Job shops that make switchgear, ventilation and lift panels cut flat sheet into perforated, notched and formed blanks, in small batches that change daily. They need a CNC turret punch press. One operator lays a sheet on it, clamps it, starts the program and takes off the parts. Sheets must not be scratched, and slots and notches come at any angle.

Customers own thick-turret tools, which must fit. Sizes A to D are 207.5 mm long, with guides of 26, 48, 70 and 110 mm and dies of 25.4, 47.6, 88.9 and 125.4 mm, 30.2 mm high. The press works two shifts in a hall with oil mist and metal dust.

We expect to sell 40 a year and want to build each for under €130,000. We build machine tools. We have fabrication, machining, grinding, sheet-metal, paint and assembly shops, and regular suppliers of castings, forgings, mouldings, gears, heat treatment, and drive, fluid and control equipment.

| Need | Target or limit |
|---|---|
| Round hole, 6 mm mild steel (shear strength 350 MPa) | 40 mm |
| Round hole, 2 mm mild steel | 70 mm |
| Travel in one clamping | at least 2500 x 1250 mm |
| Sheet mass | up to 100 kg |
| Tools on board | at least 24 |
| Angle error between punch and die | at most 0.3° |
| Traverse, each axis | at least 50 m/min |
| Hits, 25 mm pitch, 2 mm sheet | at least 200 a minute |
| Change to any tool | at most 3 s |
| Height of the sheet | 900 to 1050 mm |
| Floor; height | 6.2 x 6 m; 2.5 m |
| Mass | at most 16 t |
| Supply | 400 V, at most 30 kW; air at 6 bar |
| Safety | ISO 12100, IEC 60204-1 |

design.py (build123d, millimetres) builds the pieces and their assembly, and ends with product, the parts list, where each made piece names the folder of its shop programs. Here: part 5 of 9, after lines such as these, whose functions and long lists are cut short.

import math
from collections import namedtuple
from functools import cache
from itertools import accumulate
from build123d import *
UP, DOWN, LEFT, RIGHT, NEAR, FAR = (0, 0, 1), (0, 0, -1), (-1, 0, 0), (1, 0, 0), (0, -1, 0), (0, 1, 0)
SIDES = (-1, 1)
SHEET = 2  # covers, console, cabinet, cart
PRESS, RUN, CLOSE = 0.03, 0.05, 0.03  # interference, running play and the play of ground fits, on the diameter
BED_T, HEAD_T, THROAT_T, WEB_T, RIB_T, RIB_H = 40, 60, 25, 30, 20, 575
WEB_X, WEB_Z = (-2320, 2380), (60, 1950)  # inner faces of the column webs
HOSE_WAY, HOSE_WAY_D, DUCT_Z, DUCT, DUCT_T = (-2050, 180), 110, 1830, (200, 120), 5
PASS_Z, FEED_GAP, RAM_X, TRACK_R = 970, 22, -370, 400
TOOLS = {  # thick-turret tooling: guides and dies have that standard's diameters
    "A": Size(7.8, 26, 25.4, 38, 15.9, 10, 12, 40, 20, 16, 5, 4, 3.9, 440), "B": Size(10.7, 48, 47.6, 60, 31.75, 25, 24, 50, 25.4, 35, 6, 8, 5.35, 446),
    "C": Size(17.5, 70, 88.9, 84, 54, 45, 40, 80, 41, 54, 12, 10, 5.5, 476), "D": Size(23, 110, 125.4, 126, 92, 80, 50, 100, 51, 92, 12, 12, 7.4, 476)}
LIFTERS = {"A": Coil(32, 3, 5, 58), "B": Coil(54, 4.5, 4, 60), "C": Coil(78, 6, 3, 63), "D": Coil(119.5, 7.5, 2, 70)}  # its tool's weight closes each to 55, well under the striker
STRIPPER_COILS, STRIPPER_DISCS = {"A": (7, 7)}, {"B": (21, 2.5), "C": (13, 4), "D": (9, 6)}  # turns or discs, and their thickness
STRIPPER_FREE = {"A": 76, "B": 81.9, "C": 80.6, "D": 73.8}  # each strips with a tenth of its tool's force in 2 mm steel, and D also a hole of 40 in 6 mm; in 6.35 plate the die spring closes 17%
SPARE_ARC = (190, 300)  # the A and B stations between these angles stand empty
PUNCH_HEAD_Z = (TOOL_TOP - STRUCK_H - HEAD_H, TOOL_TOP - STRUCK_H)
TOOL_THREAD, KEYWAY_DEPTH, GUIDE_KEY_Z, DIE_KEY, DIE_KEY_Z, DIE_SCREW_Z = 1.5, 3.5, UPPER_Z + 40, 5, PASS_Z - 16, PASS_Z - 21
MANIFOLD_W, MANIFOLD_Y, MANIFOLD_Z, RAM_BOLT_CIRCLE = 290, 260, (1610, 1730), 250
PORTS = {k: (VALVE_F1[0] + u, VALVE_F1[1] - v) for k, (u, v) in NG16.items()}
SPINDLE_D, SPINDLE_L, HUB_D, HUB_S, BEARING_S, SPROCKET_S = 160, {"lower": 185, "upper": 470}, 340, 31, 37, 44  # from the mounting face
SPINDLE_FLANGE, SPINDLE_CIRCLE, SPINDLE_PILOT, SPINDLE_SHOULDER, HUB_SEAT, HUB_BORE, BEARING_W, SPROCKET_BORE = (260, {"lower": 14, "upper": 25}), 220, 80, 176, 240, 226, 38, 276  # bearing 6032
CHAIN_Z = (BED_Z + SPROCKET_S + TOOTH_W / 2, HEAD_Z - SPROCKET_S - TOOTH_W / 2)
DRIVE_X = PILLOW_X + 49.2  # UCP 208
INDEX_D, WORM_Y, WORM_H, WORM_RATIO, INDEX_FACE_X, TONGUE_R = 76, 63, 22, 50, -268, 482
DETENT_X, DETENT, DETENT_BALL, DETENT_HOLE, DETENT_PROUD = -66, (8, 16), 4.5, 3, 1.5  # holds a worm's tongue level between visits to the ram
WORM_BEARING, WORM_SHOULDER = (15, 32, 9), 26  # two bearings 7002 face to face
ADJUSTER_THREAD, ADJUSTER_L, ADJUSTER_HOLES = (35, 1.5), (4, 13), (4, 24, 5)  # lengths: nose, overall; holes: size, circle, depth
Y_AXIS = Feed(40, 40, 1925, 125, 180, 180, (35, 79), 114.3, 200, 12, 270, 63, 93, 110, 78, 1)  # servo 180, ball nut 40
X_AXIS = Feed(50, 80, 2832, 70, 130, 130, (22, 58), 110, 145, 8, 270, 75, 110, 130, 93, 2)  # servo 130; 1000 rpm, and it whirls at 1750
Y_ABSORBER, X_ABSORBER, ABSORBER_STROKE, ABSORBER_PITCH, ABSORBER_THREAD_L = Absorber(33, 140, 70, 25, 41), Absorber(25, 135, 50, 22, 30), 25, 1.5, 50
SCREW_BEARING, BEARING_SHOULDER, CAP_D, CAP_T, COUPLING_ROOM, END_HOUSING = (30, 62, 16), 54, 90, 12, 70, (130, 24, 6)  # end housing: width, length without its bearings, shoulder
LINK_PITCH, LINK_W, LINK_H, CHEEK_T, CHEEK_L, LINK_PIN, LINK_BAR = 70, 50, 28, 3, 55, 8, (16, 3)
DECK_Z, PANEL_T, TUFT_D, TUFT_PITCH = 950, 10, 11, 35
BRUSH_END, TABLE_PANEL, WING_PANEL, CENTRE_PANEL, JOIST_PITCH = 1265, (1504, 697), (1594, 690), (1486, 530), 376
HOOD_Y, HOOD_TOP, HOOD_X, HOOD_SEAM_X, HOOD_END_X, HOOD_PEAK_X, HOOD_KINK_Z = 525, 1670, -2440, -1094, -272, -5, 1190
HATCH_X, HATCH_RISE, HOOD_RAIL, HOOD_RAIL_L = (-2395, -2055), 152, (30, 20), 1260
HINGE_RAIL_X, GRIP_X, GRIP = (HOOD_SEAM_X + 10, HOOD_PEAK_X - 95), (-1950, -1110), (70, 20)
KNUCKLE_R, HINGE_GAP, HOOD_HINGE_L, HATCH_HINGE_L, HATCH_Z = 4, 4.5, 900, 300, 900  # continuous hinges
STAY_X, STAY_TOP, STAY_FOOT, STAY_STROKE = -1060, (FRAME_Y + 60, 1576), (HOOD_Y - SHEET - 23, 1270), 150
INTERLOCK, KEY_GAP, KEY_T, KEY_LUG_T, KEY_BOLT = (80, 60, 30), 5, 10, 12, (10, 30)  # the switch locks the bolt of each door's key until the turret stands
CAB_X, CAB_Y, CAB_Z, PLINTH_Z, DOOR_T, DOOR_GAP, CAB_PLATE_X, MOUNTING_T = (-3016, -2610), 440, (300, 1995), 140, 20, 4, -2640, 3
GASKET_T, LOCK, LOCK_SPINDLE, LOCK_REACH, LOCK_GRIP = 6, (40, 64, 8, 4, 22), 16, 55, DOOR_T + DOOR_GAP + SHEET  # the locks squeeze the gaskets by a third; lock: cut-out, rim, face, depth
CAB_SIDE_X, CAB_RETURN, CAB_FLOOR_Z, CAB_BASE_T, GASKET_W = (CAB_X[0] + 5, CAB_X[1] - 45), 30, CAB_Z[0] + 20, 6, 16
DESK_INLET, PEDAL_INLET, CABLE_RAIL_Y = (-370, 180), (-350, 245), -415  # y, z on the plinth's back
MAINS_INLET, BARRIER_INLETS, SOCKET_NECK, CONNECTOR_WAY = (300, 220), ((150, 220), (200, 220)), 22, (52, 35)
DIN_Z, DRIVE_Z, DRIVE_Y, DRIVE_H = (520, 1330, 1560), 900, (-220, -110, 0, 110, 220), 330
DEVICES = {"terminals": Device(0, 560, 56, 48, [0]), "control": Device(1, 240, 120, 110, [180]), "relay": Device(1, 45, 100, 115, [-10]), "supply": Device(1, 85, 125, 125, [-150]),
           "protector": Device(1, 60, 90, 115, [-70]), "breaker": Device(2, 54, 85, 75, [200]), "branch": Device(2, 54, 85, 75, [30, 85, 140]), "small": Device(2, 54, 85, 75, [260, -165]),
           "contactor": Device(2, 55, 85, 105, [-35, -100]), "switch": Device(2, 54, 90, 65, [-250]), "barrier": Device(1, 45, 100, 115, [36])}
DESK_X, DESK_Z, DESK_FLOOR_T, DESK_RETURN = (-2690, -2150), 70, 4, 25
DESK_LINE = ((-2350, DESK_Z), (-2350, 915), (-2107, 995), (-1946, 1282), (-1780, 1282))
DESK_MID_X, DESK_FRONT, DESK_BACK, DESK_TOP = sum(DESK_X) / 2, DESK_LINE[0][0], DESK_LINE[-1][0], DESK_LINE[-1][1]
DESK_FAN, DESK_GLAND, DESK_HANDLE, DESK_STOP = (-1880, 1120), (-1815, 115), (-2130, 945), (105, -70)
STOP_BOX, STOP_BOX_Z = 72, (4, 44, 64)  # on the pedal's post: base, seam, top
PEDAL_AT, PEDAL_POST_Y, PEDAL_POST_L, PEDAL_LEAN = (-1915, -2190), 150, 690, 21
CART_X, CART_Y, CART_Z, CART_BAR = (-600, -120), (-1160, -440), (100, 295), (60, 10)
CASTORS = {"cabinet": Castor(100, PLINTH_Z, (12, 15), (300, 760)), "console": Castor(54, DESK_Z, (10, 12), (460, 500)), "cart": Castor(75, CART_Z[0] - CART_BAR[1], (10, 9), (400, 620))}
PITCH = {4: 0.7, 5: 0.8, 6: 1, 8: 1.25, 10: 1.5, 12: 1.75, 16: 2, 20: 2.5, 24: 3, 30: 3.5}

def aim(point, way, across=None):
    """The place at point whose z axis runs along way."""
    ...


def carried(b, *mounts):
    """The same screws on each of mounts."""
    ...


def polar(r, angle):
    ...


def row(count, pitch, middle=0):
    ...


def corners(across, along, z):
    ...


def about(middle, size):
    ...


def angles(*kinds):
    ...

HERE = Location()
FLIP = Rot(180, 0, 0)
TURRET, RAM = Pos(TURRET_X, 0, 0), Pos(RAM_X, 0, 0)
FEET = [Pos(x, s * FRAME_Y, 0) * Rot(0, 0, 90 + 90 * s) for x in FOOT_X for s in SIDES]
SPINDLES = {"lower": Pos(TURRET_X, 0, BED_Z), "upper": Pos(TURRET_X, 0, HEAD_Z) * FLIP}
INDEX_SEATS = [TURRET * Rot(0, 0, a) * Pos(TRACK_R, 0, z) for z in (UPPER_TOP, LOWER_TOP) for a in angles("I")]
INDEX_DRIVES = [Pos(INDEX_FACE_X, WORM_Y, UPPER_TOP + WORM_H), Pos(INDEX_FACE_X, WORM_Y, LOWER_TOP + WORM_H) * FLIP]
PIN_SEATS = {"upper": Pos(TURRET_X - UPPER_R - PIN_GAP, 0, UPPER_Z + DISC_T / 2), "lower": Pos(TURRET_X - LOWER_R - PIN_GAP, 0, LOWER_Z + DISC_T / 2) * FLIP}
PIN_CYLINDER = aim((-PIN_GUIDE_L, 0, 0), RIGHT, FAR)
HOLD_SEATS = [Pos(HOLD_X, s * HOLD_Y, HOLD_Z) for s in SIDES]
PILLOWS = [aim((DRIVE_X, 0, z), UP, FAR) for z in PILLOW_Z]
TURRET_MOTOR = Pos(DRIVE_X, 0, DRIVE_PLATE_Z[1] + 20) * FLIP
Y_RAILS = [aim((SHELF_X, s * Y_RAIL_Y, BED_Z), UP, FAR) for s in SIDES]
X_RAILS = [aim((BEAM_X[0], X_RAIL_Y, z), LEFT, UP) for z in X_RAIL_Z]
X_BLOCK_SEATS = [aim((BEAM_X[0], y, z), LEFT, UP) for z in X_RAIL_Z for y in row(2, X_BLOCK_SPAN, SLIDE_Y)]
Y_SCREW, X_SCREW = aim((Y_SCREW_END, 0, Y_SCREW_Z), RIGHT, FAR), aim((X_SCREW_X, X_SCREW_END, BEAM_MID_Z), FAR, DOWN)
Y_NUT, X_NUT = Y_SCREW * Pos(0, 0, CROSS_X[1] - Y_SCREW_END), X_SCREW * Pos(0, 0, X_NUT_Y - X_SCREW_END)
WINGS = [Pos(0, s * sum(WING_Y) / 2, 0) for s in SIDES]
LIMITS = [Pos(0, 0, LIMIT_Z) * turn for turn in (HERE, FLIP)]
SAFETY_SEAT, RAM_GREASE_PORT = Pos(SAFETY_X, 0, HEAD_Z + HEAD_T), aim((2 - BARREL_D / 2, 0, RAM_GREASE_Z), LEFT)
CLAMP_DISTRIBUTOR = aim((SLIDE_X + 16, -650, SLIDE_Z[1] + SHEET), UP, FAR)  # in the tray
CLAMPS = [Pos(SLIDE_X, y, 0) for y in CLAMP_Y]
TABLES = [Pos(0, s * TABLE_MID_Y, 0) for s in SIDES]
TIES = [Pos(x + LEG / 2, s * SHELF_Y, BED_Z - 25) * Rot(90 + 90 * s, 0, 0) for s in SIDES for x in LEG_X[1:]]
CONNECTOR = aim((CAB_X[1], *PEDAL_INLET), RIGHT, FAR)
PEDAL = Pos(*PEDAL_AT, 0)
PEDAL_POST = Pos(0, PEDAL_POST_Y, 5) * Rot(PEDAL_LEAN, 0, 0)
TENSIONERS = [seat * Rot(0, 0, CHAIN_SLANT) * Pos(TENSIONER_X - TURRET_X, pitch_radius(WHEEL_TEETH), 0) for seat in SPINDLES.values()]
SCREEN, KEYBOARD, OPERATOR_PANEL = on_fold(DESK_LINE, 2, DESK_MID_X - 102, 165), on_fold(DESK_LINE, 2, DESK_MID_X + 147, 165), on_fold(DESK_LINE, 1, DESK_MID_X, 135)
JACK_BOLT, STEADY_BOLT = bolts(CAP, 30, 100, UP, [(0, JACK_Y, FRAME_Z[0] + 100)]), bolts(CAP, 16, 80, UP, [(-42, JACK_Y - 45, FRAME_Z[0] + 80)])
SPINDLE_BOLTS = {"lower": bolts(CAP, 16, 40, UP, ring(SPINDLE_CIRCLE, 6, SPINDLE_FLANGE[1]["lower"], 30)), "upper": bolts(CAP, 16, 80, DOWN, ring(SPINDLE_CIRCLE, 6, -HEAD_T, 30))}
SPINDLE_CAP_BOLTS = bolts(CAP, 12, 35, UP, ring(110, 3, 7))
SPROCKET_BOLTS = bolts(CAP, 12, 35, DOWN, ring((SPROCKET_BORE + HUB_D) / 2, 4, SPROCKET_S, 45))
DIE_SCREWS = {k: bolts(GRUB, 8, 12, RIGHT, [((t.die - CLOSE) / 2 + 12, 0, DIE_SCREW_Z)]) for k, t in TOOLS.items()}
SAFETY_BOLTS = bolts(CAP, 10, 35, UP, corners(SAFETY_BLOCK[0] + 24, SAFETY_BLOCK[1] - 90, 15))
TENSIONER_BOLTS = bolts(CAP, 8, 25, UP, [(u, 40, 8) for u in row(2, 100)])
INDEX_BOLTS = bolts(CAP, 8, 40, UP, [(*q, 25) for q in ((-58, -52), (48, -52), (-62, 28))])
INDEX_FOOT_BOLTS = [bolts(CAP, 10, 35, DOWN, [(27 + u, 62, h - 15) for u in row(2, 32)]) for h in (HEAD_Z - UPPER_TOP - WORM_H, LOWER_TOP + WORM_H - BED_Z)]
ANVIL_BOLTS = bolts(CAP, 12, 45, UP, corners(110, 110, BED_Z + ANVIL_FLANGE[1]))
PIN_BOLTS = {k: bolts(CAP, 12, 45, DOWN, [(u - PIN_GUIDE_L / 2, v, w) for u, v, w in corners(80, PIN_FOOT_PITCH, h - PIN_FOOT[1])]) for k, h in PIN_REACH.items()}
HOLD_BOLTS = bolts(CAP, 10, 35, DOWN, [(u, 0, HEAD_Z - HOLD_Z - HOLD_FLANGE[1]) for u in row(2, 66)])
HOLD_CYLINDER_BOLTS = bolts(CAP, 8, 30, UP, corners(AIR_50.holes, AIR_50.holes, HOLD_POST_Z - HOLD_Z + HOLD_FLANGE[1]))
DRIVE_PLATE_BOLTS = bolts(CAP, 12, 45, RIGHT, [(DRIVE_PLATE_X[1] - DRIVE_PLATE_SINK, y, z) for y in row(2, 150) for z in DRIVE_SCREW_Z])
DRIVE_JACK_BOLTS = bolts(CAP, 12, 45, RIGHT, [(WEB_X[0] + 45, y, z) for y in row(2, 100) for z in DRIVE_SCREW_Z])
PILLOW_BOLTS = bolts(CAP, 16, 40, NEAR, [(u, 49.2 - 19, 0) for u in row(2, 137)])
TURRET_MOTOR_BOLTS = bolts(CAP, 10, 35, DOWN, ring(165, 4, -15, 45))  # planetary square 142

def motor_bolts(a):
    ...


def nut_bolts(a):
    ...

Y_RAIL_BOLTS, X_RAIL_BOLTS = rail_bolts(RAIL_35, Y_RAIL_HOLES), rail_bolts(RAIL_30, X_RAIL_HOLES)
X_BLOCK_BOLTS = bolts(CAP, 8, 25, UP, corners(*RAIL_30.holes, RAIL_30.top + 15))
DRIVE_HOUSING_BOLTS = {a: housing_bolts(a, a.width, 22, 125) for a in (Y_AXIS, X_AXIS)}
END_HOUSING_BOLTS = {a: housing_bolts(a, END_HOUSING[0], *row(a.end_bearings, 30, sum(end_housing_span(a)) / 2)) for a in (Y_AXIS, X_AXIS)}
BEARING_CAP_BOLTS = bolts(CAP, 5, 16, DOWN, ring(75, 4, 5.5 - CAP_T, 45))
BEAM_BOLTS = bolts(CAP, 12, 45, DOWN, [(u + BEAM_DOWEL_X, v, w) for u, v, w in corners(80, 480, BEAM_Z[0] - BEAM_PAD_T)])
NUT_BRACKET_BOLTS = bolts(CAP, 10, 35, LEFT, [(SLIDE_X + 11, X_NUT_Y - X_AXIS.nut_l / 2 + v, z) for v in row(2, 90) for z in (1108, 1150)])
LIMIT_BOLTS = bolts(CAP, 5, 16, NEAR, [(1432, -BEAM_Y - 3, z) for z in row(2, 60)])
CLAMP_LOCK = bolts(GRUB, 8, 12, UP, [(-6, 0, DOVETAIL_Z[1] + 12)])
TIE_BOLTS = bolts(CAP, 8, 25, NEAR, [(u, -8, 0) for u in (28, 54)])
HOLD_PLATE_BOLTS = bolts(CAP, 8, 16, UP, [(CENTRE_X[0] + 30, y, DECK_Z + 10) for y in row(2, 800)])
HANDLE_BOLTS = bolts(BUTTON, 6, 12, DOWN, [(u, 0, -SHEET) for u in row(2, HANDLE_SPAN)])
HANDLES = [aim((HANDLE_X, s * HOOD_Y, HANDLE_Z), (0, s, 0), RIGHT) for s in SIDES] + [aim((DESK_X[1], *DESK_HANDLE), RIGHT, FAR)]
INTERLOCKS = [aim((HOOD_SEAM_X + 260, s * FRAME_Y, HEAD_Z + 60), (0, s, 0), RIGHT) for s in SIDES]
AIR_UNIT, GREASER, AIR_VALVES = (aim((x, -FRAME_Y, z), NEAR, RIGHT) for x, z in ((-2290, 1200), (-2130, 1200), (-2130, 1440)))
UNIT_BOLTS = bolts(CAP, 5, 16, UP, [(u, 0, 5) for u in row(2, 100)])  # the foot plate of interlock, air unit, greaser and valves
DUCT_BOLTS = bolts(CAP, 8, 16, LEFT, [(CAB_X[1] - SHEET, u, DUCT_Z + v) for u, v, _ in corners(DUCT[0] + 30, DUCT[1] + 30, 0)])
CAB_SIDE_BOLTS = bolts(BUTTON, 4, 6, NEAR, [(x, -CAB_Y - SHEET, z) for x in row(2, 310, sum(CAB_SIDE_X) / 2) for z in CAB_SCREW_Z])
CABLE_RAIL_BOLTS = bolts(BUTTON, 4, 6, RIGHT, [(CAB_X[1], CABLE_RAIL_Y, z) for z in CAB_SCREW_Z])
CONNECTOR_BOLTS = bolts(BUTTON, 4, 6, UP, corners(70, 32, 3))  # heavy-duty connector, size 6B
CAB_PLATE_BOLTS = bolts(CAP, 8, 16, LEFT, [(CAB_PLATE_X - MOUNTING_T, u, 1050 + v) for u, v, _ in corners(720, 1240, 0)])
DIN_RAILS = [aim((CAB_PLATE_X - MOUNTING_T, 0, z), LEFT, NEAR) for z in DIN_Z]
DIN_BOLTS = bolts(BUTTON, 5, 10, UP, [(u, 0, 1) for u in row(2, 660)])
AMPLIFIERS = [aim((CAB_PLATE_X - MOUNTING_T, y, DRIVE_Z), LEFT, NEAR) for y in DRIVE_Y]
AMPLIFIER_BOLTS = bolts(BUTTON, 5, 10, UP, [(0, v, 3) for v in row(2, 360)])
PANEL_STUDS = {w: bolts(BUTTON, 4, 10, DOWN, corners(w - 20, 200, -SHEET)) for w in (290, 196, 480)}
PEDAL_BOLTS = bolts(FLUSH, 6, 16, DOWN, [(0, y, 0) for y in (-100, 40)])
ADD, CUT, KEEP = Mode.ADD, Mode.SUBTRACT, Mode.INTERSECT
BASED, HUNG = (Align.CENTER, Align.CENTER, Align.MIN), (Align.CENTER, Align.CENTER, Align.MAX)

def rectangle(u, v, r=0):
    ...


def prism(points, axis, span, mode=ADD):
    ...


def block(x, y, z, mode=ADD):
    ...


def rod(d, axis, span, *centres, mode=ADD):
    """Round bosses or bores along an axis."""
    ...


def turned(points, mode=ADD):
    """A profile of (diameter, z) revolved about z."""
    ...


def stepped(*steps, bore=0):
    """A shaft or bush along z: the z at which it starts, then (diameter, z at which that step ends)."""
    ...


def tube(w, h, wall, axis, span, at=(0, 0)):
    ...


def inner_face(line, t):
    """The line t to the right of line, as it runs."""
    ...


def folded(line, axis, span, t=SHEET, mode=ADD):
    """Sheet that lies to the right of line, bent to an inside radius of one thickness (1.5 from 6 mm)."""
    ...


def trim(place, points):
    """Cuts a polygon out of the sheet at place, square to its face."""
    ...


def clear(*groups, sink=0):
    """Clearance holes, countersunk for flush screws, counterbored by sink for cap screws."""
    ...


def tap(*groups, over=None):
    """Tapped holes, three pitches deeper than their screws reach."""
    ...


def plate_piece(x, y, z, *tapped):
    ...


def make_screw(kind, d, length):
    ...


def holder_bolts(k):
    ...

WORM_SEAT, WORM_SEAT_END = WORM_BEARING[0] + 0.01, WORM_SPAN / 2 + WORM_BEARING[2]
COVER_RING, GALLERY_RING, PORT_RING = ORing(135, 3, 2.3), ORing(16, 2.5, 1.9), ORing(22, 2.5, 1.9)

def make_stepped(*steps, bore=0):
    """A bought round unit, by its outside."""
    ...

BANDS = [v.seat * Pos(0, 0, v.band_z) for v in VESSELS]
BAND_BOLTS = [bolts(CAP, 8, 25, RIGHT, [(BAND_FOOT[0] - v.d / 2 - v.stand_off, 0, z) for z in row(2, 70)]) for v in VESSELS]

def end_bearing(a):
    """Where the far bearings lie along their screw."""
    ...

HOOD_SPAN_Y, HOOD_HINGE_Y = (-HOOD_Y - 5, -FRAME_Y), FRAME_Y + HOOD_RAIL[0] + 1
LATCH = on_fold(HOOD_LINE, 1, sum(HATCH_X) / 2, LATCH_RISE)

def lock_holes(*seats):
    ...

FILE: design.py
def make_footed(w, h, depth, round_=False):
    """A bought unit on a foot plate with two screws."""
    with BuildPart() as p:
        block(about(0, 116), about(0, 24), (0, 5))
        rod(w, "Y", about(0, h), (0, depth - w / 2)) if round_ else block(about(0, w), about(0, h), (0, depth))
        block(about(0, 40), about(0, 24), (0, depth / 2))
        clear(UNIT_BOLTS)
    return p.part


def make_interlock():
    with BuildPart() as p:
        add(make_footed(*INTERLOCK))
        rod(KEY_BOLT[0] + 5, "Z", (8, INTERLOCK[2]), mode=CUT)
    return p.part


# Cabinet
CAB_MID_X, CAB_DOOR_X = sum(CAB_X) / 2, CAB_X[0] - DOOR_GAP - DOOR_T
CAB_FAN, CAB_OUTLET, CAB_SWITCH, CAB_STOP = (0, 520), (0, 1830), (DEVICES["switch"].places[0], DIN_Z[2]), (-250, 1400)  # y, z on the door
CAB_LOCKS = [aim((CAB_DOOR_X, 70 - CAB_Y, z), LEFT, DOWN) for z in row(2, 1000, sum(CAB_Z) / 2)]
CAB_LINE = [(CAB_X[0], CAB_Y - CAB_RETURN), (CAB_X[0], CAB_Y), (CAB_X[1], CAB_Y), (CAB_X[1], -CAB_Y), (CAB_X[0], -CAB_Y), (CAB_X[0], CAB_RETURN - CAB_Y)]
CAB_CABLE_X = CAB_MID_X + 60


def make_cabinet_shell():
    x1, y = CAB_X[1], CAB_Y
    with BuildPart() as p:
        folded(CAB_LINE, "Z", CAB_Z)
        prism(rectangle(about(0, DUCT[0] - 20), about(DUCT_Z, DUCT[1] - 20), 20), "X", about(x1, 10), CUT)
        prism(rectangle(about(sum(CAB_SIDE_X) / 2, 270), about(sum(CAB_Z) / 2, 1550), 10), "Y", about(-y, 10), CUT)
        clear(DUCT_BOLTS, CABLE_RAIL_BOLTS)
        tap(CAB_SIDE_BOLTS)
    return p.part


def make_cable_rail():  # the incoming mains are tied to it
    return plate_piece((CAB_X[1] - SHEET - 6, CAB_X[1] - SHEET), about(CABLE_RAIL_Y, 20), about(sum(CAB_Z) / 2, 1500), CABLE_RAIL_BOLTS)


def make_cabinet_side():
    with BuildPart() as p:
        block(CAB_SIDE_X, (-CAB_Y - SHEET, -CAB_Y), CAB_Z)
        clear(CAB_SIDE_BOLTS)
    return p.part


def make_lifting_lug():
    with BuildPart() as p:
        prism([(-35, 0), (35, 0), (20, 42, 18), (-20, 42, 18)], "Y", about(0, 8))
        rod(22, "Y", about(0, 8), (0, 21), mode=CUT)
    return p.part


def cabinet_deck(top, low):
    """A lid or floor in the shell; its front is folded down between the shell's returns, as a seat for the gasket."""
    (x0, x1), y = CAB_X, CAB_Y - SHEET
    folded([(x0, low), (x0, top), (x0 + 20, top)], "Y", about(0, 2 * (CAB_Y - CAB_RETURN) - 1))
    prism([(x0 + 5, -y), (x1 - SHEET, -y, SHEET), (x1 - SHEET, y, SHEET), (x0 + 5, y)], "Z", (top - SHEET, top))


def make_cabinet_lid():
    with BuildPart() as p:
        cabinet_deck(CAB_Z[1], CAB_Z[1] - CAB_RETURN)
    return p.part


def make_cabinet_floor():
    with BuildPart() as p:
        cabinet_deck(CAB_FLOOR_Z, PLINTH_Z)
        prism(rectangle(about(CAB_CABLE_X, 100), about(0, 720), 20), "Z", about(CAB_FLOOR_Z, 10), CUT)  # cables from the plinth
    return p.part


def castor_holes(name, middle, z):
    c = CASTORS[name]
    rod(c.stem[0], "Z", z, *[(middle[0] + u, middle[1] + v) for u, v, _ in corners(*c.spread, 0)], mode=CUT)


def make_cabinet_base():
    z = (PLINTH_Z, PLINTH_Z + CAB_BASE_T)
    with BuildPart() as p:
        prism(rectangle((CAB_X[0] + SHEET, CAB_X[1] - SHEET), about(0, 2 * (CAB_Y - SHEET)), SHEET), "Z", z)
        castor_holes("cabinet", (CAB_MID_X, 0), z)
    return p.part


def make_cabinet_plinth():
    back = about(CAB_X[1], 10)
    with BuildPart() as p:
        folded(CAB_LINE, "Z", (PLINTH_Z, CAB_Z[0]))
        rod(40, "X", back, DESK_INLET, MAINS_INLET, mode=CUT)
        rod(SOCKET_NECK + 0.5, "X", back, *BARRIER_INLETS, mode=CUT)
        trim(CONNECTOR, rectangle(*(about(0, size) for size in CONNECTOR_WAY), 3))
        tap(carried(CONNECTOR_BOLTS, CONNECTOR))
    return p.part


def door_tray(u, v, face, way, axis):
    """A door with four returns; its face lies at face on axis ("X" or "Y"), the returns run way from it."""
    def channel(span, swap):
        line = [(face + way * DOOR_T, span[0]), (face, span[0]), (face, span[1]), (face + way * DOOR_T, span[1])]
        line = [q[::-1] for q in line] if swap else line
        return line if (way > 0) != swap else line[::-1]
    folded(channel(u, axis == "Y"), "Z", (v[0] + 2.5 * SHEET, v[1] - 2.5 * SHEET))
    folded(channel(v, False), "Y" if axis == "X" else "X", (u[0] + 2.5 * SHEET, u[1] - 2.5 * SHEET))


def make_cabinet_door():
    x = about(CAB_DOOR_X, 10)
    with BuildPart() as p:
        door_tray((-CAB_Y, CAB_Y), CAB_Z, CAB_DOOR_X, 1, "X")
        for y, z in (CAB_FAN, CAB_OUTLET):
            block(x, about(y, 125), about(z, 125), CUT)
        lock_holes(*CAB_LOCKS)
        rod(22.5, "X", x, CAB_SWITCH, CAB_STOP, mode=CUT)  # 22 hole
    return p.part


def make_cabinet_gasket():
    x, (low, top) = (CAB_X[0] - GASKET_T, CAB_X[0]), CAB_Z
    with BuildPart() as p:
        prism(rectangle(about(0, 2 * CAB_Y - 1), CAB_Z), "X", x)
        prism(rectangle(about(0, 2 * (CAB_Y - GASKET_W) - 1), (low + GASKET_W, top - GASKET_W), 6), "X", x, CUT)
    return p.part


def make_cable_duct():
    with BuildPart() as p:
        tube(*DUCT, DUCT_T, "X", (CAB_X[1] + 10, WEB_X[0] - WEB_T), (0, DUCT_Z))
    return p.part


def make_duct_flange():
    x = (CAB_X[1], CAB_X[1] + 10)
    with BuildPart() as p:
        prism(rectangle(about(0, DUCT[0] + 56), about(DUCT_Z, DUCT[1] + 56), 8), "X", x)
        prism(rectangle(about(0, DUCT[0] - 20), about(DUCT_Z, DUCT[1] - 20), 20), "X", x, CUT)
        tap(DUCT_BOLTS)
    return p.part


def make_mounting_plate():
    with BuildPart() as p:
        block((CAB_PLATE_X - MOUNTING_T, CAB_PLATE_X), about(0, 760), (400, 1700))
        clear(CAB_PLATE_BOLTS)
        tap(carried(DIN_BOLTS, *DIN_RAILS), carried(AMPLIFIER_BOLTS, *AMPLIFIERS))
    return p.part


def make_plate_boss():
    top = -MOUNTING_T
    with BuildPart() as p:
        turned([(CAB_PLATE_BOLTS.d, top), (25, top, -0.5), (25, top - CAB_X[1] + SHEET + CAB_PLATE_X), (CAB_PLATE_BOLTS.d, top - CAB_X[1] + SHEET + CAB_PLATE_X)])
    return p.part


def make_din_rail():  # 35 x 7.5
    side = [(12.5, 1), (12.5, 7.5), (17.5, 7.5), (17.5, 6.5), (13.5, 6.5), (13.5, 0)]
    with BuildPart() as p:
        prism(side + [(-u, v) for u, v in side[::-1]], "X", about(0, 700))
        clear(DIN_BOLTS)
    return p.part


def rail_places(k):
    return [DIN_RAILS[DEVICES[k].rail] * Pos(-y, 0, 0) for y in DEVICES[k].places]


def make_rail_device(k):
    _, w, h, depth, _ = DEVICES[k]
    with BuildPart() as p:
        block(about(0, w), about(0, h), (4, 0.7 * depth))
        block(about(0, w), about(0, 45), (4, depth))
        block(about(0, w), about(0, 35), (6.5, 7.5), CUT)
        block(about(0, w), about(0, 33), (4, 7.5), CUT)
    return p.part


SWITCH_SHAFT, HANDLE_DEPTH = 6, 40


def make_main_switch():  # its shaft reaches the coupling of the handle on the door
    with BuildPart() as p:
        add(make_rail_device("switch"))
        block(about(0, SWITCH_SHAFT), about(0, SWITCH_SHAFT), (DEVICES["switch"].depth, CAB_PLATE_X - MOUNTING_T - CAB_DOOR_X - HANDLE_DEPTH / 2))
    return p.part


def make_switch_handle():
    with BuildPart() as p:
        stepped(-HANDLE_DEPTH, (22.5, 0), (65, 12))
        prism(rectangle(about(0, 16), about(0, 60), 6), "Z", (12, 34))
        block(about(0, SWITCH_SHAFT + 1), about(0, SWITCH_SHAFT + 1), (-HANDLE_DEPTH, -HANDLE_DEPTH / 4), CUT)
    return p.part


def make_connector():
    """Housing, hood and gland, with the lever that locks them together."""
    with BuildPart() as p:
        prism(rectangle(about(0, 80), about(0, 43), 4), "Z", (0, 3))
        prism(rectangle(about(0, 60), about(0, 43), 6), "Z", (3, 64))
        fillet(p.faces().sort_by(Axis.Z)[-1].edges(), 4)
        prism(rectangle(about(0, 62), about(0, 45), 7), "Z", (22, 28))
        prism(rectangle(about(0, 62), (-28, 8), 3), "Z", (28, 36))
        stepped(64, (30, 80))
        block(*(about(0, size - 4) for size in CONNECTOR_WAY), (-10, 0))
        rod(20, "Z", (-10, 80), mode=CUT)
        clear(CONNECTOR_BOLTS)
    return p.part


def make_amplifier():
    with BuildPart() as p:
        block(about(0, 90), about(0, 380), (0, 3))
        block(about(0, 90), about(0, DRIVE_H), (3, 270))
        clear(AMPLIFIER_BOLTS)
    return p.part


def make_panel_device(neck, head, height, depth, bore=0):
    """A bought unit that its own nut clamps in a round hole."""
    with BuildPart() as p:
        turned([(bore, -depth), (neck, -depth), (neck, 0), (neck + 8, 0), (neck + 8, height / 2), (head, height / 2), (head, height, height / 4), (bore, height)])
    return p.part


def make_earth_boss():
    with BuildPart() as p:
        stepped(0, (30, 8), (12, 10))
        prism([polar(10 / math.sqrt(3), 60 * k) for k in range(6)], "Z", (10, 14))
    return p.part


def make_castor_fork(name):
    """The stem stands on z = 0; the wheel trails toward -x."""
    wheel, height, stem, _ = CASTORS[name]
    axle = (-0.3 * wheel, wheel / 2 - height)
    with BuildPart() as p:
        stepped(-10, (0.7 * wheel, -3), (0.75 * wheel, 0), stem)
        for s in SIDES:
            prism([(0.3 * wheel, -10), (axle[0] + 8, axle[1] - 8, 4), (axle[0] - 8, axle[1] - 8, 4), (-0.3 * wheel, -10)], "Y", (s * (0.17 * wheel + 0.5), s * (0.17 * wheel + 3)))
        rod(8, "Y", about(0, 0.34 * wheel + 10), axle)
        if name != "console":  # the brake's pedal
            prism([(-0.3 * wheel, -6), (-0.75 * wheel, -6), (-1.05 * wheel, 0), (-1.05 * wheel, -4), (-0.75 * wheel, -14), (-0.3 * wheel, -14)], "Y", about(0, 0.3 * wheel))
    return p.part


def make_castor_wheel(name):
    wheel, height = CASTORS[name][:2]
    with BuildPart() as p:
        rod(wheel, "Y", about(0, 0.34 * wheel), (-0.3 * wheel, wheel / 2 - height))
        fillet(p.edges().filter_by(GeomType.CIRCLE), 0.08 * wheel)
        rod(8 + RUN, "Y", about(0, wheel), (-0.3 * wheel, wheel / 2 - height), mode=CUT)
    return p.part


# Console
DESK_INSIDE = inner_face(DESK_LINE, SHEET)[0]
DESK_DOOR_Y = DESK_BACK + DOOR_GAP + DOOR_T
DESK_LOCK = aim((DESK_X[1] - 68, DESK_DOOR_Y, 800), FAR, UP)
PANEL_SEATS = {290: SCREEN, 196: KEYBOARD, 480: OPERATOR_PANEL}


def make_console_front():
    with BuildPart() as p:
        folded([*DESK_LINE, (DESK_BACK, DESK_TOP - DESK_RETURN)], "X", DESK_X)
        for x in DESK_X:  # room for the sides' returns
            block(about(x, 2 * DESK_RETURN + 1), about(DESK_BACK, 10), about(DESK_TOP, 60), CUT)
        for w, seat in PANEL_SEATS.items():
            with Locations(seat):
                Box(w - 40, 180, 10, mode=CUT)
            clear(carried(PANEL_STUDS[w], seat))
    return p.part


def console_side(way):
    """A side about x = 0, whose back edge is folded toward way."""
    relief, face = DESK_BACK - 5, -way * SHEET / 2
    prism([DESK_INSIDE[0], *[(*q, SHEET) for q in DESK_INSIDE[1:-1]], (relief, DESK_TOP - SHEET), (relief, DESK_Z)], "X", about(0, SHEET))
    folded([(face, relief - 20), (face, DESK_BACK), (face + way * DESK_RETURN, DESK_BACK)][::way], "Z", (DESK_Z + DESK_FLOOR_T + 1, DESK_TOP - SHEET))


def make_console_left_side():
    with BuildPart() as p:
        console_side(1)
    return p.part


def make_console_right_side():
    with BuildPart() as p:
        console_side(-1)
        block(about(0, 10), about(DESK_FAN[0], 125), about(DESK_FAN[1], 125), CUT)
        rod(40, "X", about(0, 10), DESK_GLAND, mode=CUT)
        clear(carried(HANDLE_BOLTS, Pos(SHEET / 2 - DESK_X[1], 0, 0) * HANDLES[2]))
    return p.part


def make_console_floor():
    z = (DESK_Z, DESK_Z + DESK_FLOOR_T)
    with BuildPart() as p:
        block((DESK_X[0] + SHEET, DESK_X[1] - SHEET), (DESK_FRONT + SHEET, DESK_BACK), z)
        castor_holes("console", (DESK_MID_X, (DESK_FRONT + DESK_BACK) / 2), z)
    return p.part


def make_console_gasket():  # open at the foot, where the fan's air leaves
    y, width = (DESK_BACK, DESK_BACK + GASKET_T), DESK_X[1] - DESK_X[0] - 1
    with BuildPart() as p:
        block(about(DESK_MID_X, width), y, (DESK_Z, DESK_TOP))
        prism(rectangle(about(DESK_MID_X, width - 2 * GASKET_W), (0, DESK_TOP - GASKET_W), 6), "Y", y, CUT)
    return p.part


def make_console_door():
    with BuildPart() as p:
        door_tray(DESK_X, (DESK_Z, DESK_TOP), DESK_DOOR_Y, -1, "Y")
        lock_holes(DESK_LOCK)
    return p.part


def make_control_panel(w, keys, screen=None):
    """A bought panel, 220 high, screwed from behind; keys: (columns, rows, x, y) of each field."""
    with BuildPart() as p:
        prism(rectangle(about(0, w), about(0, 220), 4), "Z", (0, 12))
        block(about(0, w - 42), about(0, 178), (-50, 0))
        if screen:
            block(about(0, screen[0]), about(8, screen[1]), (10, 12), CUT)
        with Locations(*[(u, v, 12) for across, down, x, y in keys for u in row(across, 18, x) for v in row(down, 18, y)]):
            Box(13, 12, 3, align=BASED)
        if w > 400:
            rod(22.5, "Z", (-50, 12), DESK_STOP, mode=CUT)
            rod(30, "Z", (12, 32), (w / 2 - 60, 50), (w / 2 - 130, 50))  # override dials
            rod(60, "Z", (12, 26), (w / 2 - 60, -40))  # hand wheel
        tap(PANEL_STUDS[w], over=1)
    return p.part


# Pedal stand and scrap cart
PEDAL_TOP = PEDAL_POST * Pos(0, 0, PEDAL_POST_L)
PEDAL_CAP_Z, PEDAL_GRIP_S, PEDAL_CABLE_S, PEDAL_TUBE = PEDAL_TOP.position.Z - 10, PEDAL_POST_L - 85, 50, (40, 40, 2)


def make_pedal_base():
    with BuildPart() as p:
        half = [(135, -190, 15), (135, -145, 15), (85, -115, 30), (85, 195, 25)]
        prism(half + [(-u, v, r) for u, v, r in half[::-1]], "Z", (0, 5))
        clear(PEDAL_BOLTS)
    return p.part


def make_pedal_post():
    with BuildPart() as p:
        tube(*PEDAL_TUBE, "Z", (-20, PEDAL_POST_L + 20))
        with Locations(PEDAL_POST.inverse() * Pos(0, 0, 5)):
            Box(100, 800, PEDAL_CAP_Z - 5, align=BASED, mode=KEEP)
        rod(11, "Y", (-21, 21), (0, PEDAL_GRIP_S), mode=CUT)
        rod(12, "Y", (-21, 0), (0, PEDAL_CABLE_S), mode=CUT)  # the stop button's lead
    return p.part


def make_pedal_cap():
    with BuildPart() as p:
        prism(rectangle(about(0, 70), about(0, 70), 6), "Z", (0, 4))
        rod(20, "Z", (0, 4), mode=CUT)  # M20 x 1.5
    return p.part


def stop_box_shell(outside, inside):
    prism(rectangle(about(0, STOP_BOX), about(0, STOP_BOX), 8), "Z", outside)
    prism(rectangle(about(0, STOP_BOX - 6), about(0, STOP_BOX - 6), 5), "Z", inside, CUT)


def make_stop_box():
    low, seam, _ = STOP_BOX_Z
    with BuildPart() as p:
        stop_box_shell((low, seam), (low + 3, seam))
        rod(20, "Z", (0, low))
        rod(14, "Z", (0, low + 3), mode=CUT)
    return p.part


def make_stop_box_lid():
    _, seam, top = STOP_BOX_Z
    with BuildPart() as p:
        stop_box_shell((seam, top), (seam, top - 3))
        fillet(p.faces().sort_by(Axis.Z)[-1].edges(), 3)
        rod(22.5, "Z", (seam, top), mode=CUT)
    return p.part


def make_foot_switch():
    with BuildPart() as p:
        prism([(-170, 5), (-170, 140, 15), (-85, 140, 40), (-25, 80, 20), (-25, 5)], "X", about(0, 145))
        fillet(p.faces().filter_by(Axis.X).edges().filter_by_position(Axis.Z, 6, 200, inclusive=(False, True)), 12)
        prism([(-30, 5), (-30, 92), (70, 92, 15), (70, 5)], "X", about(0, 90))
        rod(20, "Y", (70, 90), (0, 40))  # gland
        prism(rectangle(about(0, 125), (17, 128), 14), "Y", (-171, -70), CUT)
        tap(PEDAL_BOLTS, over=1)
    return p.part


def make_pedal_treadle():
    with BuildPart() as p:
        prism([(-155, 17), (-155, 40, 4), (-70, 55), (-70, 17)], "X", about(0, 70))
    return p.part


CART_MID_X = sum(CART_X) / 2


def make_cart_tub():
    (x0, x1), (low, top) = CART_X, CART_Z
    with BuildPart() as p:
        folded([(x1, top), (x1, low), (x0, low), (x0, top)], "Y", CART_Y)
    return p.part


def make_cart_end():
    (x0, x1), (low, top) = CART_X, CART_Z
    with BuildPart() as p:
        prism([(x0 + SHEET, top), (x0 + SHEET, low + SHEET, SHEET), (x1 - SHEET, low + SHEET, SHEET), (x1 - SHEET, top)], "Y", about(0, SHEET))
    return p.part


def make_cart_bar():
    c, z = CASTORS["cart"], (CART_Z[0] - CART_BAR[1], CART_Z[0])
    with BuildPart() as p:
        block(about(0, CART_BAR[0]), about(0, c.spread[1] + CART_BAR[0]), z)
        rod(c.stem[0], "Z", z, *[(0, v) for v in row(2, c.spread[1])], mode=CUT)
    return p.part


def make_cart_socket():
    with BuildPart() as p:
        tube(50, 30, 2, "Y", (CART_Y[0], CART_Y[0] + 80), (CART_MID_X, CART_Z[0] - 15))
    return p.part


# Materials and finishes
GREY, ORANGE, WHITE = "#cfd0cf paint", "#ee8408 paint", "#d8d9d8 paint"


def made(material, finish):
    return {"material": material, "finish": finish}


def threaded(spec, *threads):
    return {**spec, "threads": list(threads)}


def bought(name, finish="steel", grams=None, *threads, **more):
    return {"bought": name, "finish": finish, **({"grams": grams} if grams else {}), **({"threads": list(threads)} if threads else {}), **more}


def thread(male, d, start, end, pitch=None):
    """Along z if start and end are heights, else between the two points."""
    start, end = ([0, 0, q] if isinstance(q, (int, float)) else list(q) for q in (start, end))
    return {"male": male, "d": d, "pitch": pitch or PITCH[d], "from": start, "to": end}


def tapped(b, grip):
    return [thread(False, b.d, *((q * Pos(0, 0, -z)).position for z in (grip, b.length + 1))) for q in b.places]


PLATE, MILD, COVER, ORANGE_COVER = made("structural steel S355", GREY), made("mild steel S235", GREY), made("steel DC01", WHITE), made("steel DC01", ORANGE)
C45, BLACK_C45, ALLOY, BRONZE = made("steel C45", "steel"), made("steel C45", "blackened steel"), made("alloy steel 42CrMo4", "steel"), made("bronze CuSn12", "bronze")
CASE, TOOL_STEEL, STAINLESS, ZINC_SHEET = made("case-hardening steel 16MnCr5", "steel"), made("tool steel D2", "steel"), made("stainless steel 304", "stainless steel"), made("galvanised steel DX51D", "zinc steel")
BLACK_ALLOY, CHROMED_ALLOY, NICKELLED_C45 = made("alloy steel 42CrMo4", "blackened steel"), made("alloy steel 42CrMo4", "chrome"), made("steel C45", "nickel")
HSS, SHOCK_STEEL, SHAFT_STEEL = made("high-speed steel M2", "steel"), made("tool steel S7", "steel"), made("hardened shaft steel", "steel")
WHITE_PLATE, WHITE_MILD, GREY_COVER, GREY_C45, BROWN_C45 = made("structural steel S355", WHITE), made("mild steel S235", WHITE), made("steel DC01", GREY), made("steel C45", GREY), made("steel C45", "#8a6a3c paint")
CLEAR_PC, FOAM = made("PC", "clear"), made("foam", "black rubber")
BLACK, DARK = "black plastic", "dark grey paint"
PIECES, COPIES, USES, BODIES = {}, {}, {}, {"frame": []}

def at(name, shape, places, spec, body="frame"):
    """The copies of a piece. body: one for all, or one for each copy."""
    PIECES[name] = spec if "bought" in spec else {"folder": name.lower().replace(" ", "_").replace("-", "_"), **spec}
    places = places if isinstance(places, list) else [places]
    box = shape.bounding_box(optimal=False)
    for k, place in enumerate(places):
        COPIES[f"{name}-{k + 1}"] = place, box
        BODIES.setdefault(body if isinstance(body, str) else body[k], []).append(f"{name}-{k + 1}")
    return [place * shape for place in places]


def used(groups, mounts=(HERE,), body="frame"):
    """The screws of groups on each of mounts, and the body of each screw."""
    groups = groups if isinstance(groups, list) else [groups]
    places = [m * q for m in (mounts if isinstance(mounts, (list, tuple)) else [mounts]) for b in groups for q in b.places]
    bodies = [body] if isinstance(body, str) else body
    return groups[0]._replace(places=places), [n for n in bodies for _ in range(len(places) // len(bodies))]


def screws(name, groups, mounts=(HERE,), body="frame", finish="blackened steel"):
    (kind, d, length, places), bodies = used(groups, mounts, body)
    return at(name, make_screw(kind, d, length), places, bought(f"{kind} M{d}x{length}", finish), bodies)


def shared(name, shape, spec, uses):
    """The copies of a standard part that has several uses, each with its places and bodies; the order of assembly calls them by their use."""
    places, bodies = [], []
    for use, (seats, on) in uses.items():
        USES[use] = [f"{name}-{len(places) + k + 1}" for k in range(len(seats))]
        USES.update({f"{use}-{k}": [copy] for k, copy in enumerate(USES[use], 1)})
        places, bodies = places + seats, bodies + ([on] * len(seats) if isinstance(on, str) else on[:len(seats)])
    return at(name, shape, places, spec, bodies)


def common(name, finish="blackened steel"):
    (kind, d, length, _), _ = next(iter(COMMON[name].values()))
    return shared(name, make_screw(kind, d, length), bought(f"{kind} M{d}x{length}", finish), {use: (b.places, on) for use, (b, on) in COMMON[name].items()})


def dowels(size):
    d, length = size
    return shared(f"Dowel {d}x{length}", make_stepped(0, size), bought(f"ISO2338 {d}x{length}"), DOWELS[size])


def stations(k):
    return [TURRET * Rot(0, 0, a) * Pos(TRACK_R, 0, 0) for a in angles(k)]


def tooled(k, z=0, indexed=False):
    """The places of the tools of one size; with indexed, the two index stations come first."""
    loaded = [q for q, a in zip(stations(k), angles(k)) if k in "CD" or not SPARE_ARC[0] < a < SPARE_ARC[1]]
    return [q * Pos(0, 0, z) for q in stations("I") * indexed + loaded]


def working(first, rest, kinds="IB"):
    """The index tool under the ram moves; the others ride with their disc."""
    return [first] + [rest] * (len(angles(*kinds)) - 1)


def lifter_spring(k):
    c = LIFTERS[k]
    return bought(f"compression spring {c.wire} x {c.mean + c.wire:g}, {c.turns} active coils, ground, free length {c.free}", "steel", round(0.0194 * c.wire ** 2 * c.mean * (c.turns + 2)))


def brush(name, grams):
    return bought(name, BLACK, grams, material="nylon bristles")


def o_ring(ring_size):
    return bought(f"ORING {ring_size.bore}x{ring_size.cord}", "black rubber", material="rubber NBR")


def stripping_spring(k, grams):
    t, coil = TOOLS[k], k in STRIPPER_COILS
    kind = "die spring ISO 10243, extra heavy," if coil else f"stack of {STRIPPER_DISCS[k][0]} disc springs DIN 2093, {STRIPPER_DISCS[k][1]} thick,"
    return bought(f"{kind} {t.head} x {t.spring_bore}, with seat collar, free length {STRIPPER_FREE[k]}", "#b5a81e paint" if coil else "blackened steel", grams)


def tool_threads(k):
    return [thread(male, TOOLS[k].shank, *PUNCH_HEAD_Z, TOOL_THREAD) for male in (True, False)]


def index_housing_threads():
    return (thread(False, DETENT[0], *[(DETENT_X, WORM_Y, z) for z in (2 * WORM_H, WORM_H + WORM_SHOULDER / 2)]),
            thread(False, ADJUSTER_THREAD[0], *[(WORM_SEAT_END + x, WORM_Y, WORM_H) for x in (ADJUSTER_L[1], ADJUSTER_L[0] - 1)], ADJUSTER_THREAD[1]))


def absorber(a, joules):
    return bought(f"hydraulic safety shock absorber M{a.d} x {ABSORBER_PITCH} with lock nut, stroke {ABSORBER_STROKE}, {joules} J", "blackened steel", round(0.5 * a.d ** 2),
                  thread(True, a.d, a.proud - a.length, 0, ABSORBER_PITCH))


def post_spec(foot):
    return threaded(GREY_C45, thread(True, 16, foot - 24, foot - 4))


def ball_screw(name, a, grams):
    (bore, _, width), end = SCREW_BEARING, end_bearing(a)[0]
    return bought(name, "steel", grams, thread(True, bore, 2 * width, 46, 1.5), thread(True, bore, end - 10, end, 1.5))


def castor(name, finish, grams, fork=False):
    c = CASTORS[name]
    return bought(f"swivel castor {c.wheel} with {'brake and ' * (name != 'console')}stem M{c.stem[0]} x {c.stem[1]}", finish, grams, *[thread(True, c.stem[0], 0, c.stem[1])] * fork)


def continuous_hinge(length):
    return bought(f"weld-on continuous hinge 44 x 2 x {length}", WHITE, round(0.5 * length), material="mild steel S235")


def carrier_part(name, grams):
    return bought(f"cable carrier {LINK_H} x {LINK_W}, pitch {LINK_PITCH}, {name}", BLACK, grams, material="PA6-GF30")


def hinge_at(point, axis, into):
    """A hinge on a face: it opens by turning about axis, and its moving leaf points along into."""
    return aim(point, axis, into)


FEEDS, FEED_BODIES, SCREW_BODIES = (Y_SCREW, X_SCREW), ["frame", "carriage"], ["y screw", "x screw"]
TURRETS, PINS, HOLDS = ["lower turret", "upper turret"], ["upper pin", "lower pin"], ["near hold-down", "far hold-down"]
INDEXED, INDEX_FIXED = ["index", "upper turret", "die index", "lower turret"], ["upper turret"] * 2 + ["lower turret"] * 2
WORMS, FORKS = ["upper worm", "upper turret", "lower worm", "lower turret"], ["upper fork", "lower fork"]
JAWS, WEDGE_BODIES, FLOATS = ([f"{n} {k + 1}" for k in range(len(CLAMPS))] for n in ("jaw", "clamp", "float"))
DETENTS = ["upper detent", "upper turret", "lower detent", "lower turret"]
HOOD_DOORS, STAY_TUBES, STAY_RODS = ([f"{s} {n}" for s in ("near", "far")] for n in ("hood door", "stay", "stay rod"))
TURRET_BEARINGS = [SPINDLES[k] * Pos(0, 0, s) for k in SPINDLES for s in (BEARING_S, SPINDLE_L[k] - BEARING_W)]
SPINDLE_CAPS = [SPINDLES[k] * Pos(0, 0, SPINDLE_L[k]) for k in SPINDLES]
PINIONS = [Pos(DRIVE_X, 0, CHAIN_Z[0]), Pos(DRIVE_X, 0, CHAIN_Z[1]) * FLIP]
INDEX_TOOLS, PORT_SEATS = stations("I"), [RAM * Pos(*q, MANIFOLD_Z[1] + PORT_RING.depth / 2) for q in PORTS.values()]
HOLD_CYLINDERS = [seat * FLIP for seat in HOLD_SEATS]
PIN_CYLINDERS = [seat * PIN_CYLINDER for seat in PIN_SEATS.values()]
END_BEARINGS = [f * Pos(0, 0, end_bearing(a)[0]) for f, a in zip(FEEDS, (Y_AXIS, X_AXIS))]
THRUST_BEARINGS = [f * Pos(0, 0, z) for f in (*FEEDS, END_BEARINGS[1]) for z in (0, SCREW_BEARING[2])]
LOCK_NUTS = [f * Pos(0, 0, 2 * SCREW_BEARING[2]) for f in FEEDS] + [q * FLIP for q in END_BEARINGS]
TABLE_PANELS = [t * Pos(BRUSH_END - TABLE_PANEL[0] * (k + 0.5), v, DECK_Z) for t in TABLES for k in range(2) for v in row(2, TABLE_PANEL[1])]
HOOD_HINGES = [hinge_at((sum(HINGE_RAIL_X) / 2, s * HOOD_HINGE_Y, HOOD_TOP), (s, 0, 0), (0, s, 0)) for s in SIDES]
HATCH_HINGE = hinge_at((sum(HATCH_X) / 2, -HOOD_Y, HATCH_Z), RIGHT, UP)
CAB_HINGES = [hinge_at((CAB_X[0] - DOOR_GAP / 2 - 1, CAB_Y, z), DOWN, LEFT) for z in row(3, 650, sum(CAB_Z) / 2)]
DESK_HINGES = [hinge_at((DESK_X[0], DESK_BACK + DOOR_GAP / 2, z), UP, FAR) for z in row(2, 900, 670)]
HINGES, HINGED = CAB_HINGES + DESK_HINGES, ["cabinet door"] * len(CAB_HINGES) + ["console door"] * len(DESK_HINGES)
STAY_EYES = [[Pos(STAY_X, s * y, z) for s in SIDES] for y, z in (STAY_TOP, STAY_FOOT)]
ON_CAB_DOOR = {k: aim((CAB_DOOR_X, *q), LEFT, NEAR) for k, q in (("fan", CAB_FAN), ("outlet", CAB_OUTLET), ("switch", CAB_SWITCH), ("stop", CAB_STOP))}
LATCHES, LATCHED, LOCKS = [LATCH, *CAB_LOCKS, DESK_LOCK], ["hatch", "cabinet door", "cabinet door", "console door"], ["hatch lock", "lower cabinet lock", "upper cabinet lock", "console lock"]
CASTOR_SEATS = {k: [Pos(x + u, y + v, w) * Rot(0, 0, 90 if k == "cart" else 180 * (u > 0)) for u, v, w in corners(*CASTORS[k].spread, CASTORS[k].height)]
                for k, x, y in (("cabinet", CAB_MID_X, 0), ("console", DESK_MID_X, (DESK_FRONT + DESK_BACK) / 2), ("cart", CART_MID_X, sum(CART_Y) / 2))}
EARTHS = {"frame": Pos(CAB_X[1] + 70, 0, DUCT_Z - DUCT[1] / 2 + DUCT_T), "cabinet": aim((CAB_X[1] - SHEET, 330, 360), LEFT), "door": aim((CAB_DOOR_X + SHEET, 330, 420), RIGHT),
          "console": Pos(DESK_X[1] - 100, DESK_BACK - 100, DESK_Z + DESK_FLOOR_T)}
PEDAL_CAP = PEDAL * Pos(0, PEDAL_POST_Y - (PEDAL_CAP_Z - 5) * math.tan(math.radians(PEDAL_LEAN)), PEDAL_CAP_Z)
STOP_BUTTONS = [ON_CAB_DOOR["stop"], OPERATOR_PANEL * Pos(*DESK_STOP, 12), PEDAL_CAP * Pos(0, 0, STOP_BOX_Z[2])]
Y_GUIDE, X_GUIDE = "flange block 35 for profile rail", "square block 30 for profile rail"
Y_SCREW_SET, X_SCREW_SET = "ground ball screw 40 x 40 with flanged nut", "ground ball screw 50 x 80 with flanged nut"
Y_SERVO, X_SERVO = "servo motor 180, 400 V 5.5 kW, 35 N m, absolute encoder", "servo motor 130, 400 V 3 kW, 20 N m, absolute encoder"
T_SERVO, C_SERVO = "servo gear motor, planetary 142, 25:1, 400 V 2.5 kW, 10 N m, absolute encoder, with brake", "right-angle servo gear motor 60, 2:1, 400 V 0.8 kW, 1.3 N m at 6000 rpm, absolute encoder"
PIN_AIR, HOLD_AIR = "air cylinder ISO 15552 40 x 25 with two sensors", "air cylinder ISO 15552 50 x 30, single-acting, with two sensors"
CLAMP_AIR, ORIGIN_AIR = "compact air cylinder ISO 21287 63 x 30, double-acting, with two sensors", "compact air cylinder ISO 21287 50 x 20, single-acting, with one sensor"
STAY, HINGE, PILLOW = "gas spring 500 N, stroke 150", "weld-on butt hinge 60 with stop", "pillow block bearing UCP 208 with clamp collar"
ENCLOSURE, PLUNGER, TURRET_BEARING = "enclosure for one 22 device, M20 nipple", "ball spring plunger M8 x 16 with thread lock, 40 N", "sealed deep-groove ball bearing 6032-2RS"
THRUST_BEARING, WORM_THRUST = "angular contact bearing 7206 B, matched for preload in pairs", "angular contact bearing 7002 AC"
QUARTER_TURN = "snap-in quarter-turn lock with key and detent, grip 26"
COMMON = {  # screws of one size that serve in several places: for each use its screws, their mounts and their bodies
    "Cap screw M16x80": {
        "Steady screw": used(STEADY_BOLT, FEET),
        "Upper spindle screw": used(SPINDLE_BOLTS["upper"], SPINDLES["upper"])},
    "Cap screw M16x40": {
        "Lower spindle screw": used(SPINDLE_BOLTS["lower"], SPINDLES["lower"]),
        "Pillow block screw": used(PILLOW_BOLTS, PILLOWS)},
    "Cap screw M12x45": {
        "Anvil screw": used(ANVIL_BOLTS, RAM),
        "Drive plate screw": used(DRIVE_PLATE_BOLTS),
        "Drive jack screw": used(DRIVE_JACK_BOLTS),
        "Y housing screw": used([DRIVE_HOUSING_BOLTS[Y_AXIS], END_HOUSING_BOLTS[Y_AXIS]], Y_SCREW),
        "Die holder screw": used([holder_bolts(k) for k in TOOLS], TURRET, "lower turret"),
        "Pin bracket screw": used([carried(PIN_BOLTS[k], PIN_SEATS[k]) for k in PIN_SEATS]),
        "Beam screw": used(BEAM_BOLTS, WINGS, "carriage")},
    "Cap screw M12x35": {
        "Spindle cap screw": used(SPINDLE_CAP_BOLTS, SPINDLE_CAPS),
        "Sprocket screw": used(SPROCKET_BOLTS, list(SPINDLES.values()), TURRETS),
        "Y motor screw": used(motor_bolts(Y_AXIS), Y_SCREW)},
    "Cap screw M10x35": {
        "Index bracket screw": used([carried(INDEX_FOOT_BOLTS[0], INDEX_DRIVES[0]), carried(INDEX_FOOT_BOLTS[1], INDEX_DRIVES[1] * Pos(0, -124, 0))]),
        "Turret motor screw": used(TURRET_MOTOR_BOLTS, TURRET_MOTOR),
        "Hold-down bracket screw": used(HOLD_BOLTS, HOLD_SEATS),
        "Safety block screw": used(SAFETY_BOLTS, SAFETY_SEAT),
        "Nut bracket screw": used(NUT_BRACKET_BOLTS, HERE, "slide")},
    "Cap screw M8x40": {
        "Index housing screw": used(INDEX_BOLTS, INDEX_SEATS, INDEX_FIXED),
        "X housing screw": used([DRIVE_HOUSING_BOLTS[X_AXIS], END_HOUSING_BOLTS[X_AXIS]], X_SCREW, "carriage")},
    "Cap screw M8x35": {
        "Y rail screw": used(Y_RAIL_BOLTS, Y_RAILS),
        "X rail screw": used(X_RAIL_BOLTS, X_RAILS, "carriage")},
    "Cap screw M8x30": {
        "Hold-down cylinder screw": used(HOLD_CYLINDER_BOLTS, HOLD_SEATS),
        "Ball nut screw": used([carried(nut_bolts(Y_AXIS), Y_NUT), carried(nut_bolts(X_AXIS), X_NUT)], HERE, ["carriage", "slide"]),
        "X motor screw": used(motor_bolts(X_AXIS), X_SCREW, "carriage")},
    "Cap screw M8x25": {
        "Band clamp screw": used([carried(b, seat) for b, seat in zip(BAND_BOLTS, BANDS)]),
        "Tensioner screw": used(TENSIONER_BOLTS, TENSIONERS),
        "X block screw": used(X_BLOCK_BOLTS, X_BLOCK_SEATS, "slide"),
        "Tie screw": used(TIE_BOLTS, TIES)},
    "Cap screw M8x16": {
        "Hold-down plate screw": used(HOLD_PLATE_BOLTS),
        "Duct screw": used(DUCT_BOLTS),
        "Mounting plate screw": used(CAB_PLATE_BOLTS)},
    "Cap screw M5x16": {
        "Bearing cap screw": used(BEARING_CAP_BOLTS, FEEDS, FEED_BODIES),
        "Limit switch screw": used(LIMIT_BOLTS, LIMITS, "carriage"),
        "Clamp distributor screw": used(UNIT_BOLTS, CLAMP_DISTRIBUTOR, "slide"),
        "Unit screw": used(UNIT_BOLTS, [*INTERLOCKS, AIR_UNIT, GREASER, AIR_VALVES])},
    "Set screw M8x12": {
        "Die screw": used([carried(DIE_SCREWS["B"], *INDEX_TOOLS), *(carried(DIE_SCREWS[k], *stations(k)) for k in TOOLS)], HERE, working("die index", "lower turret", "IABCD")),
        "Clamp lock screw": used(CLAMP_LOCK, CLAMPS, "slide")},
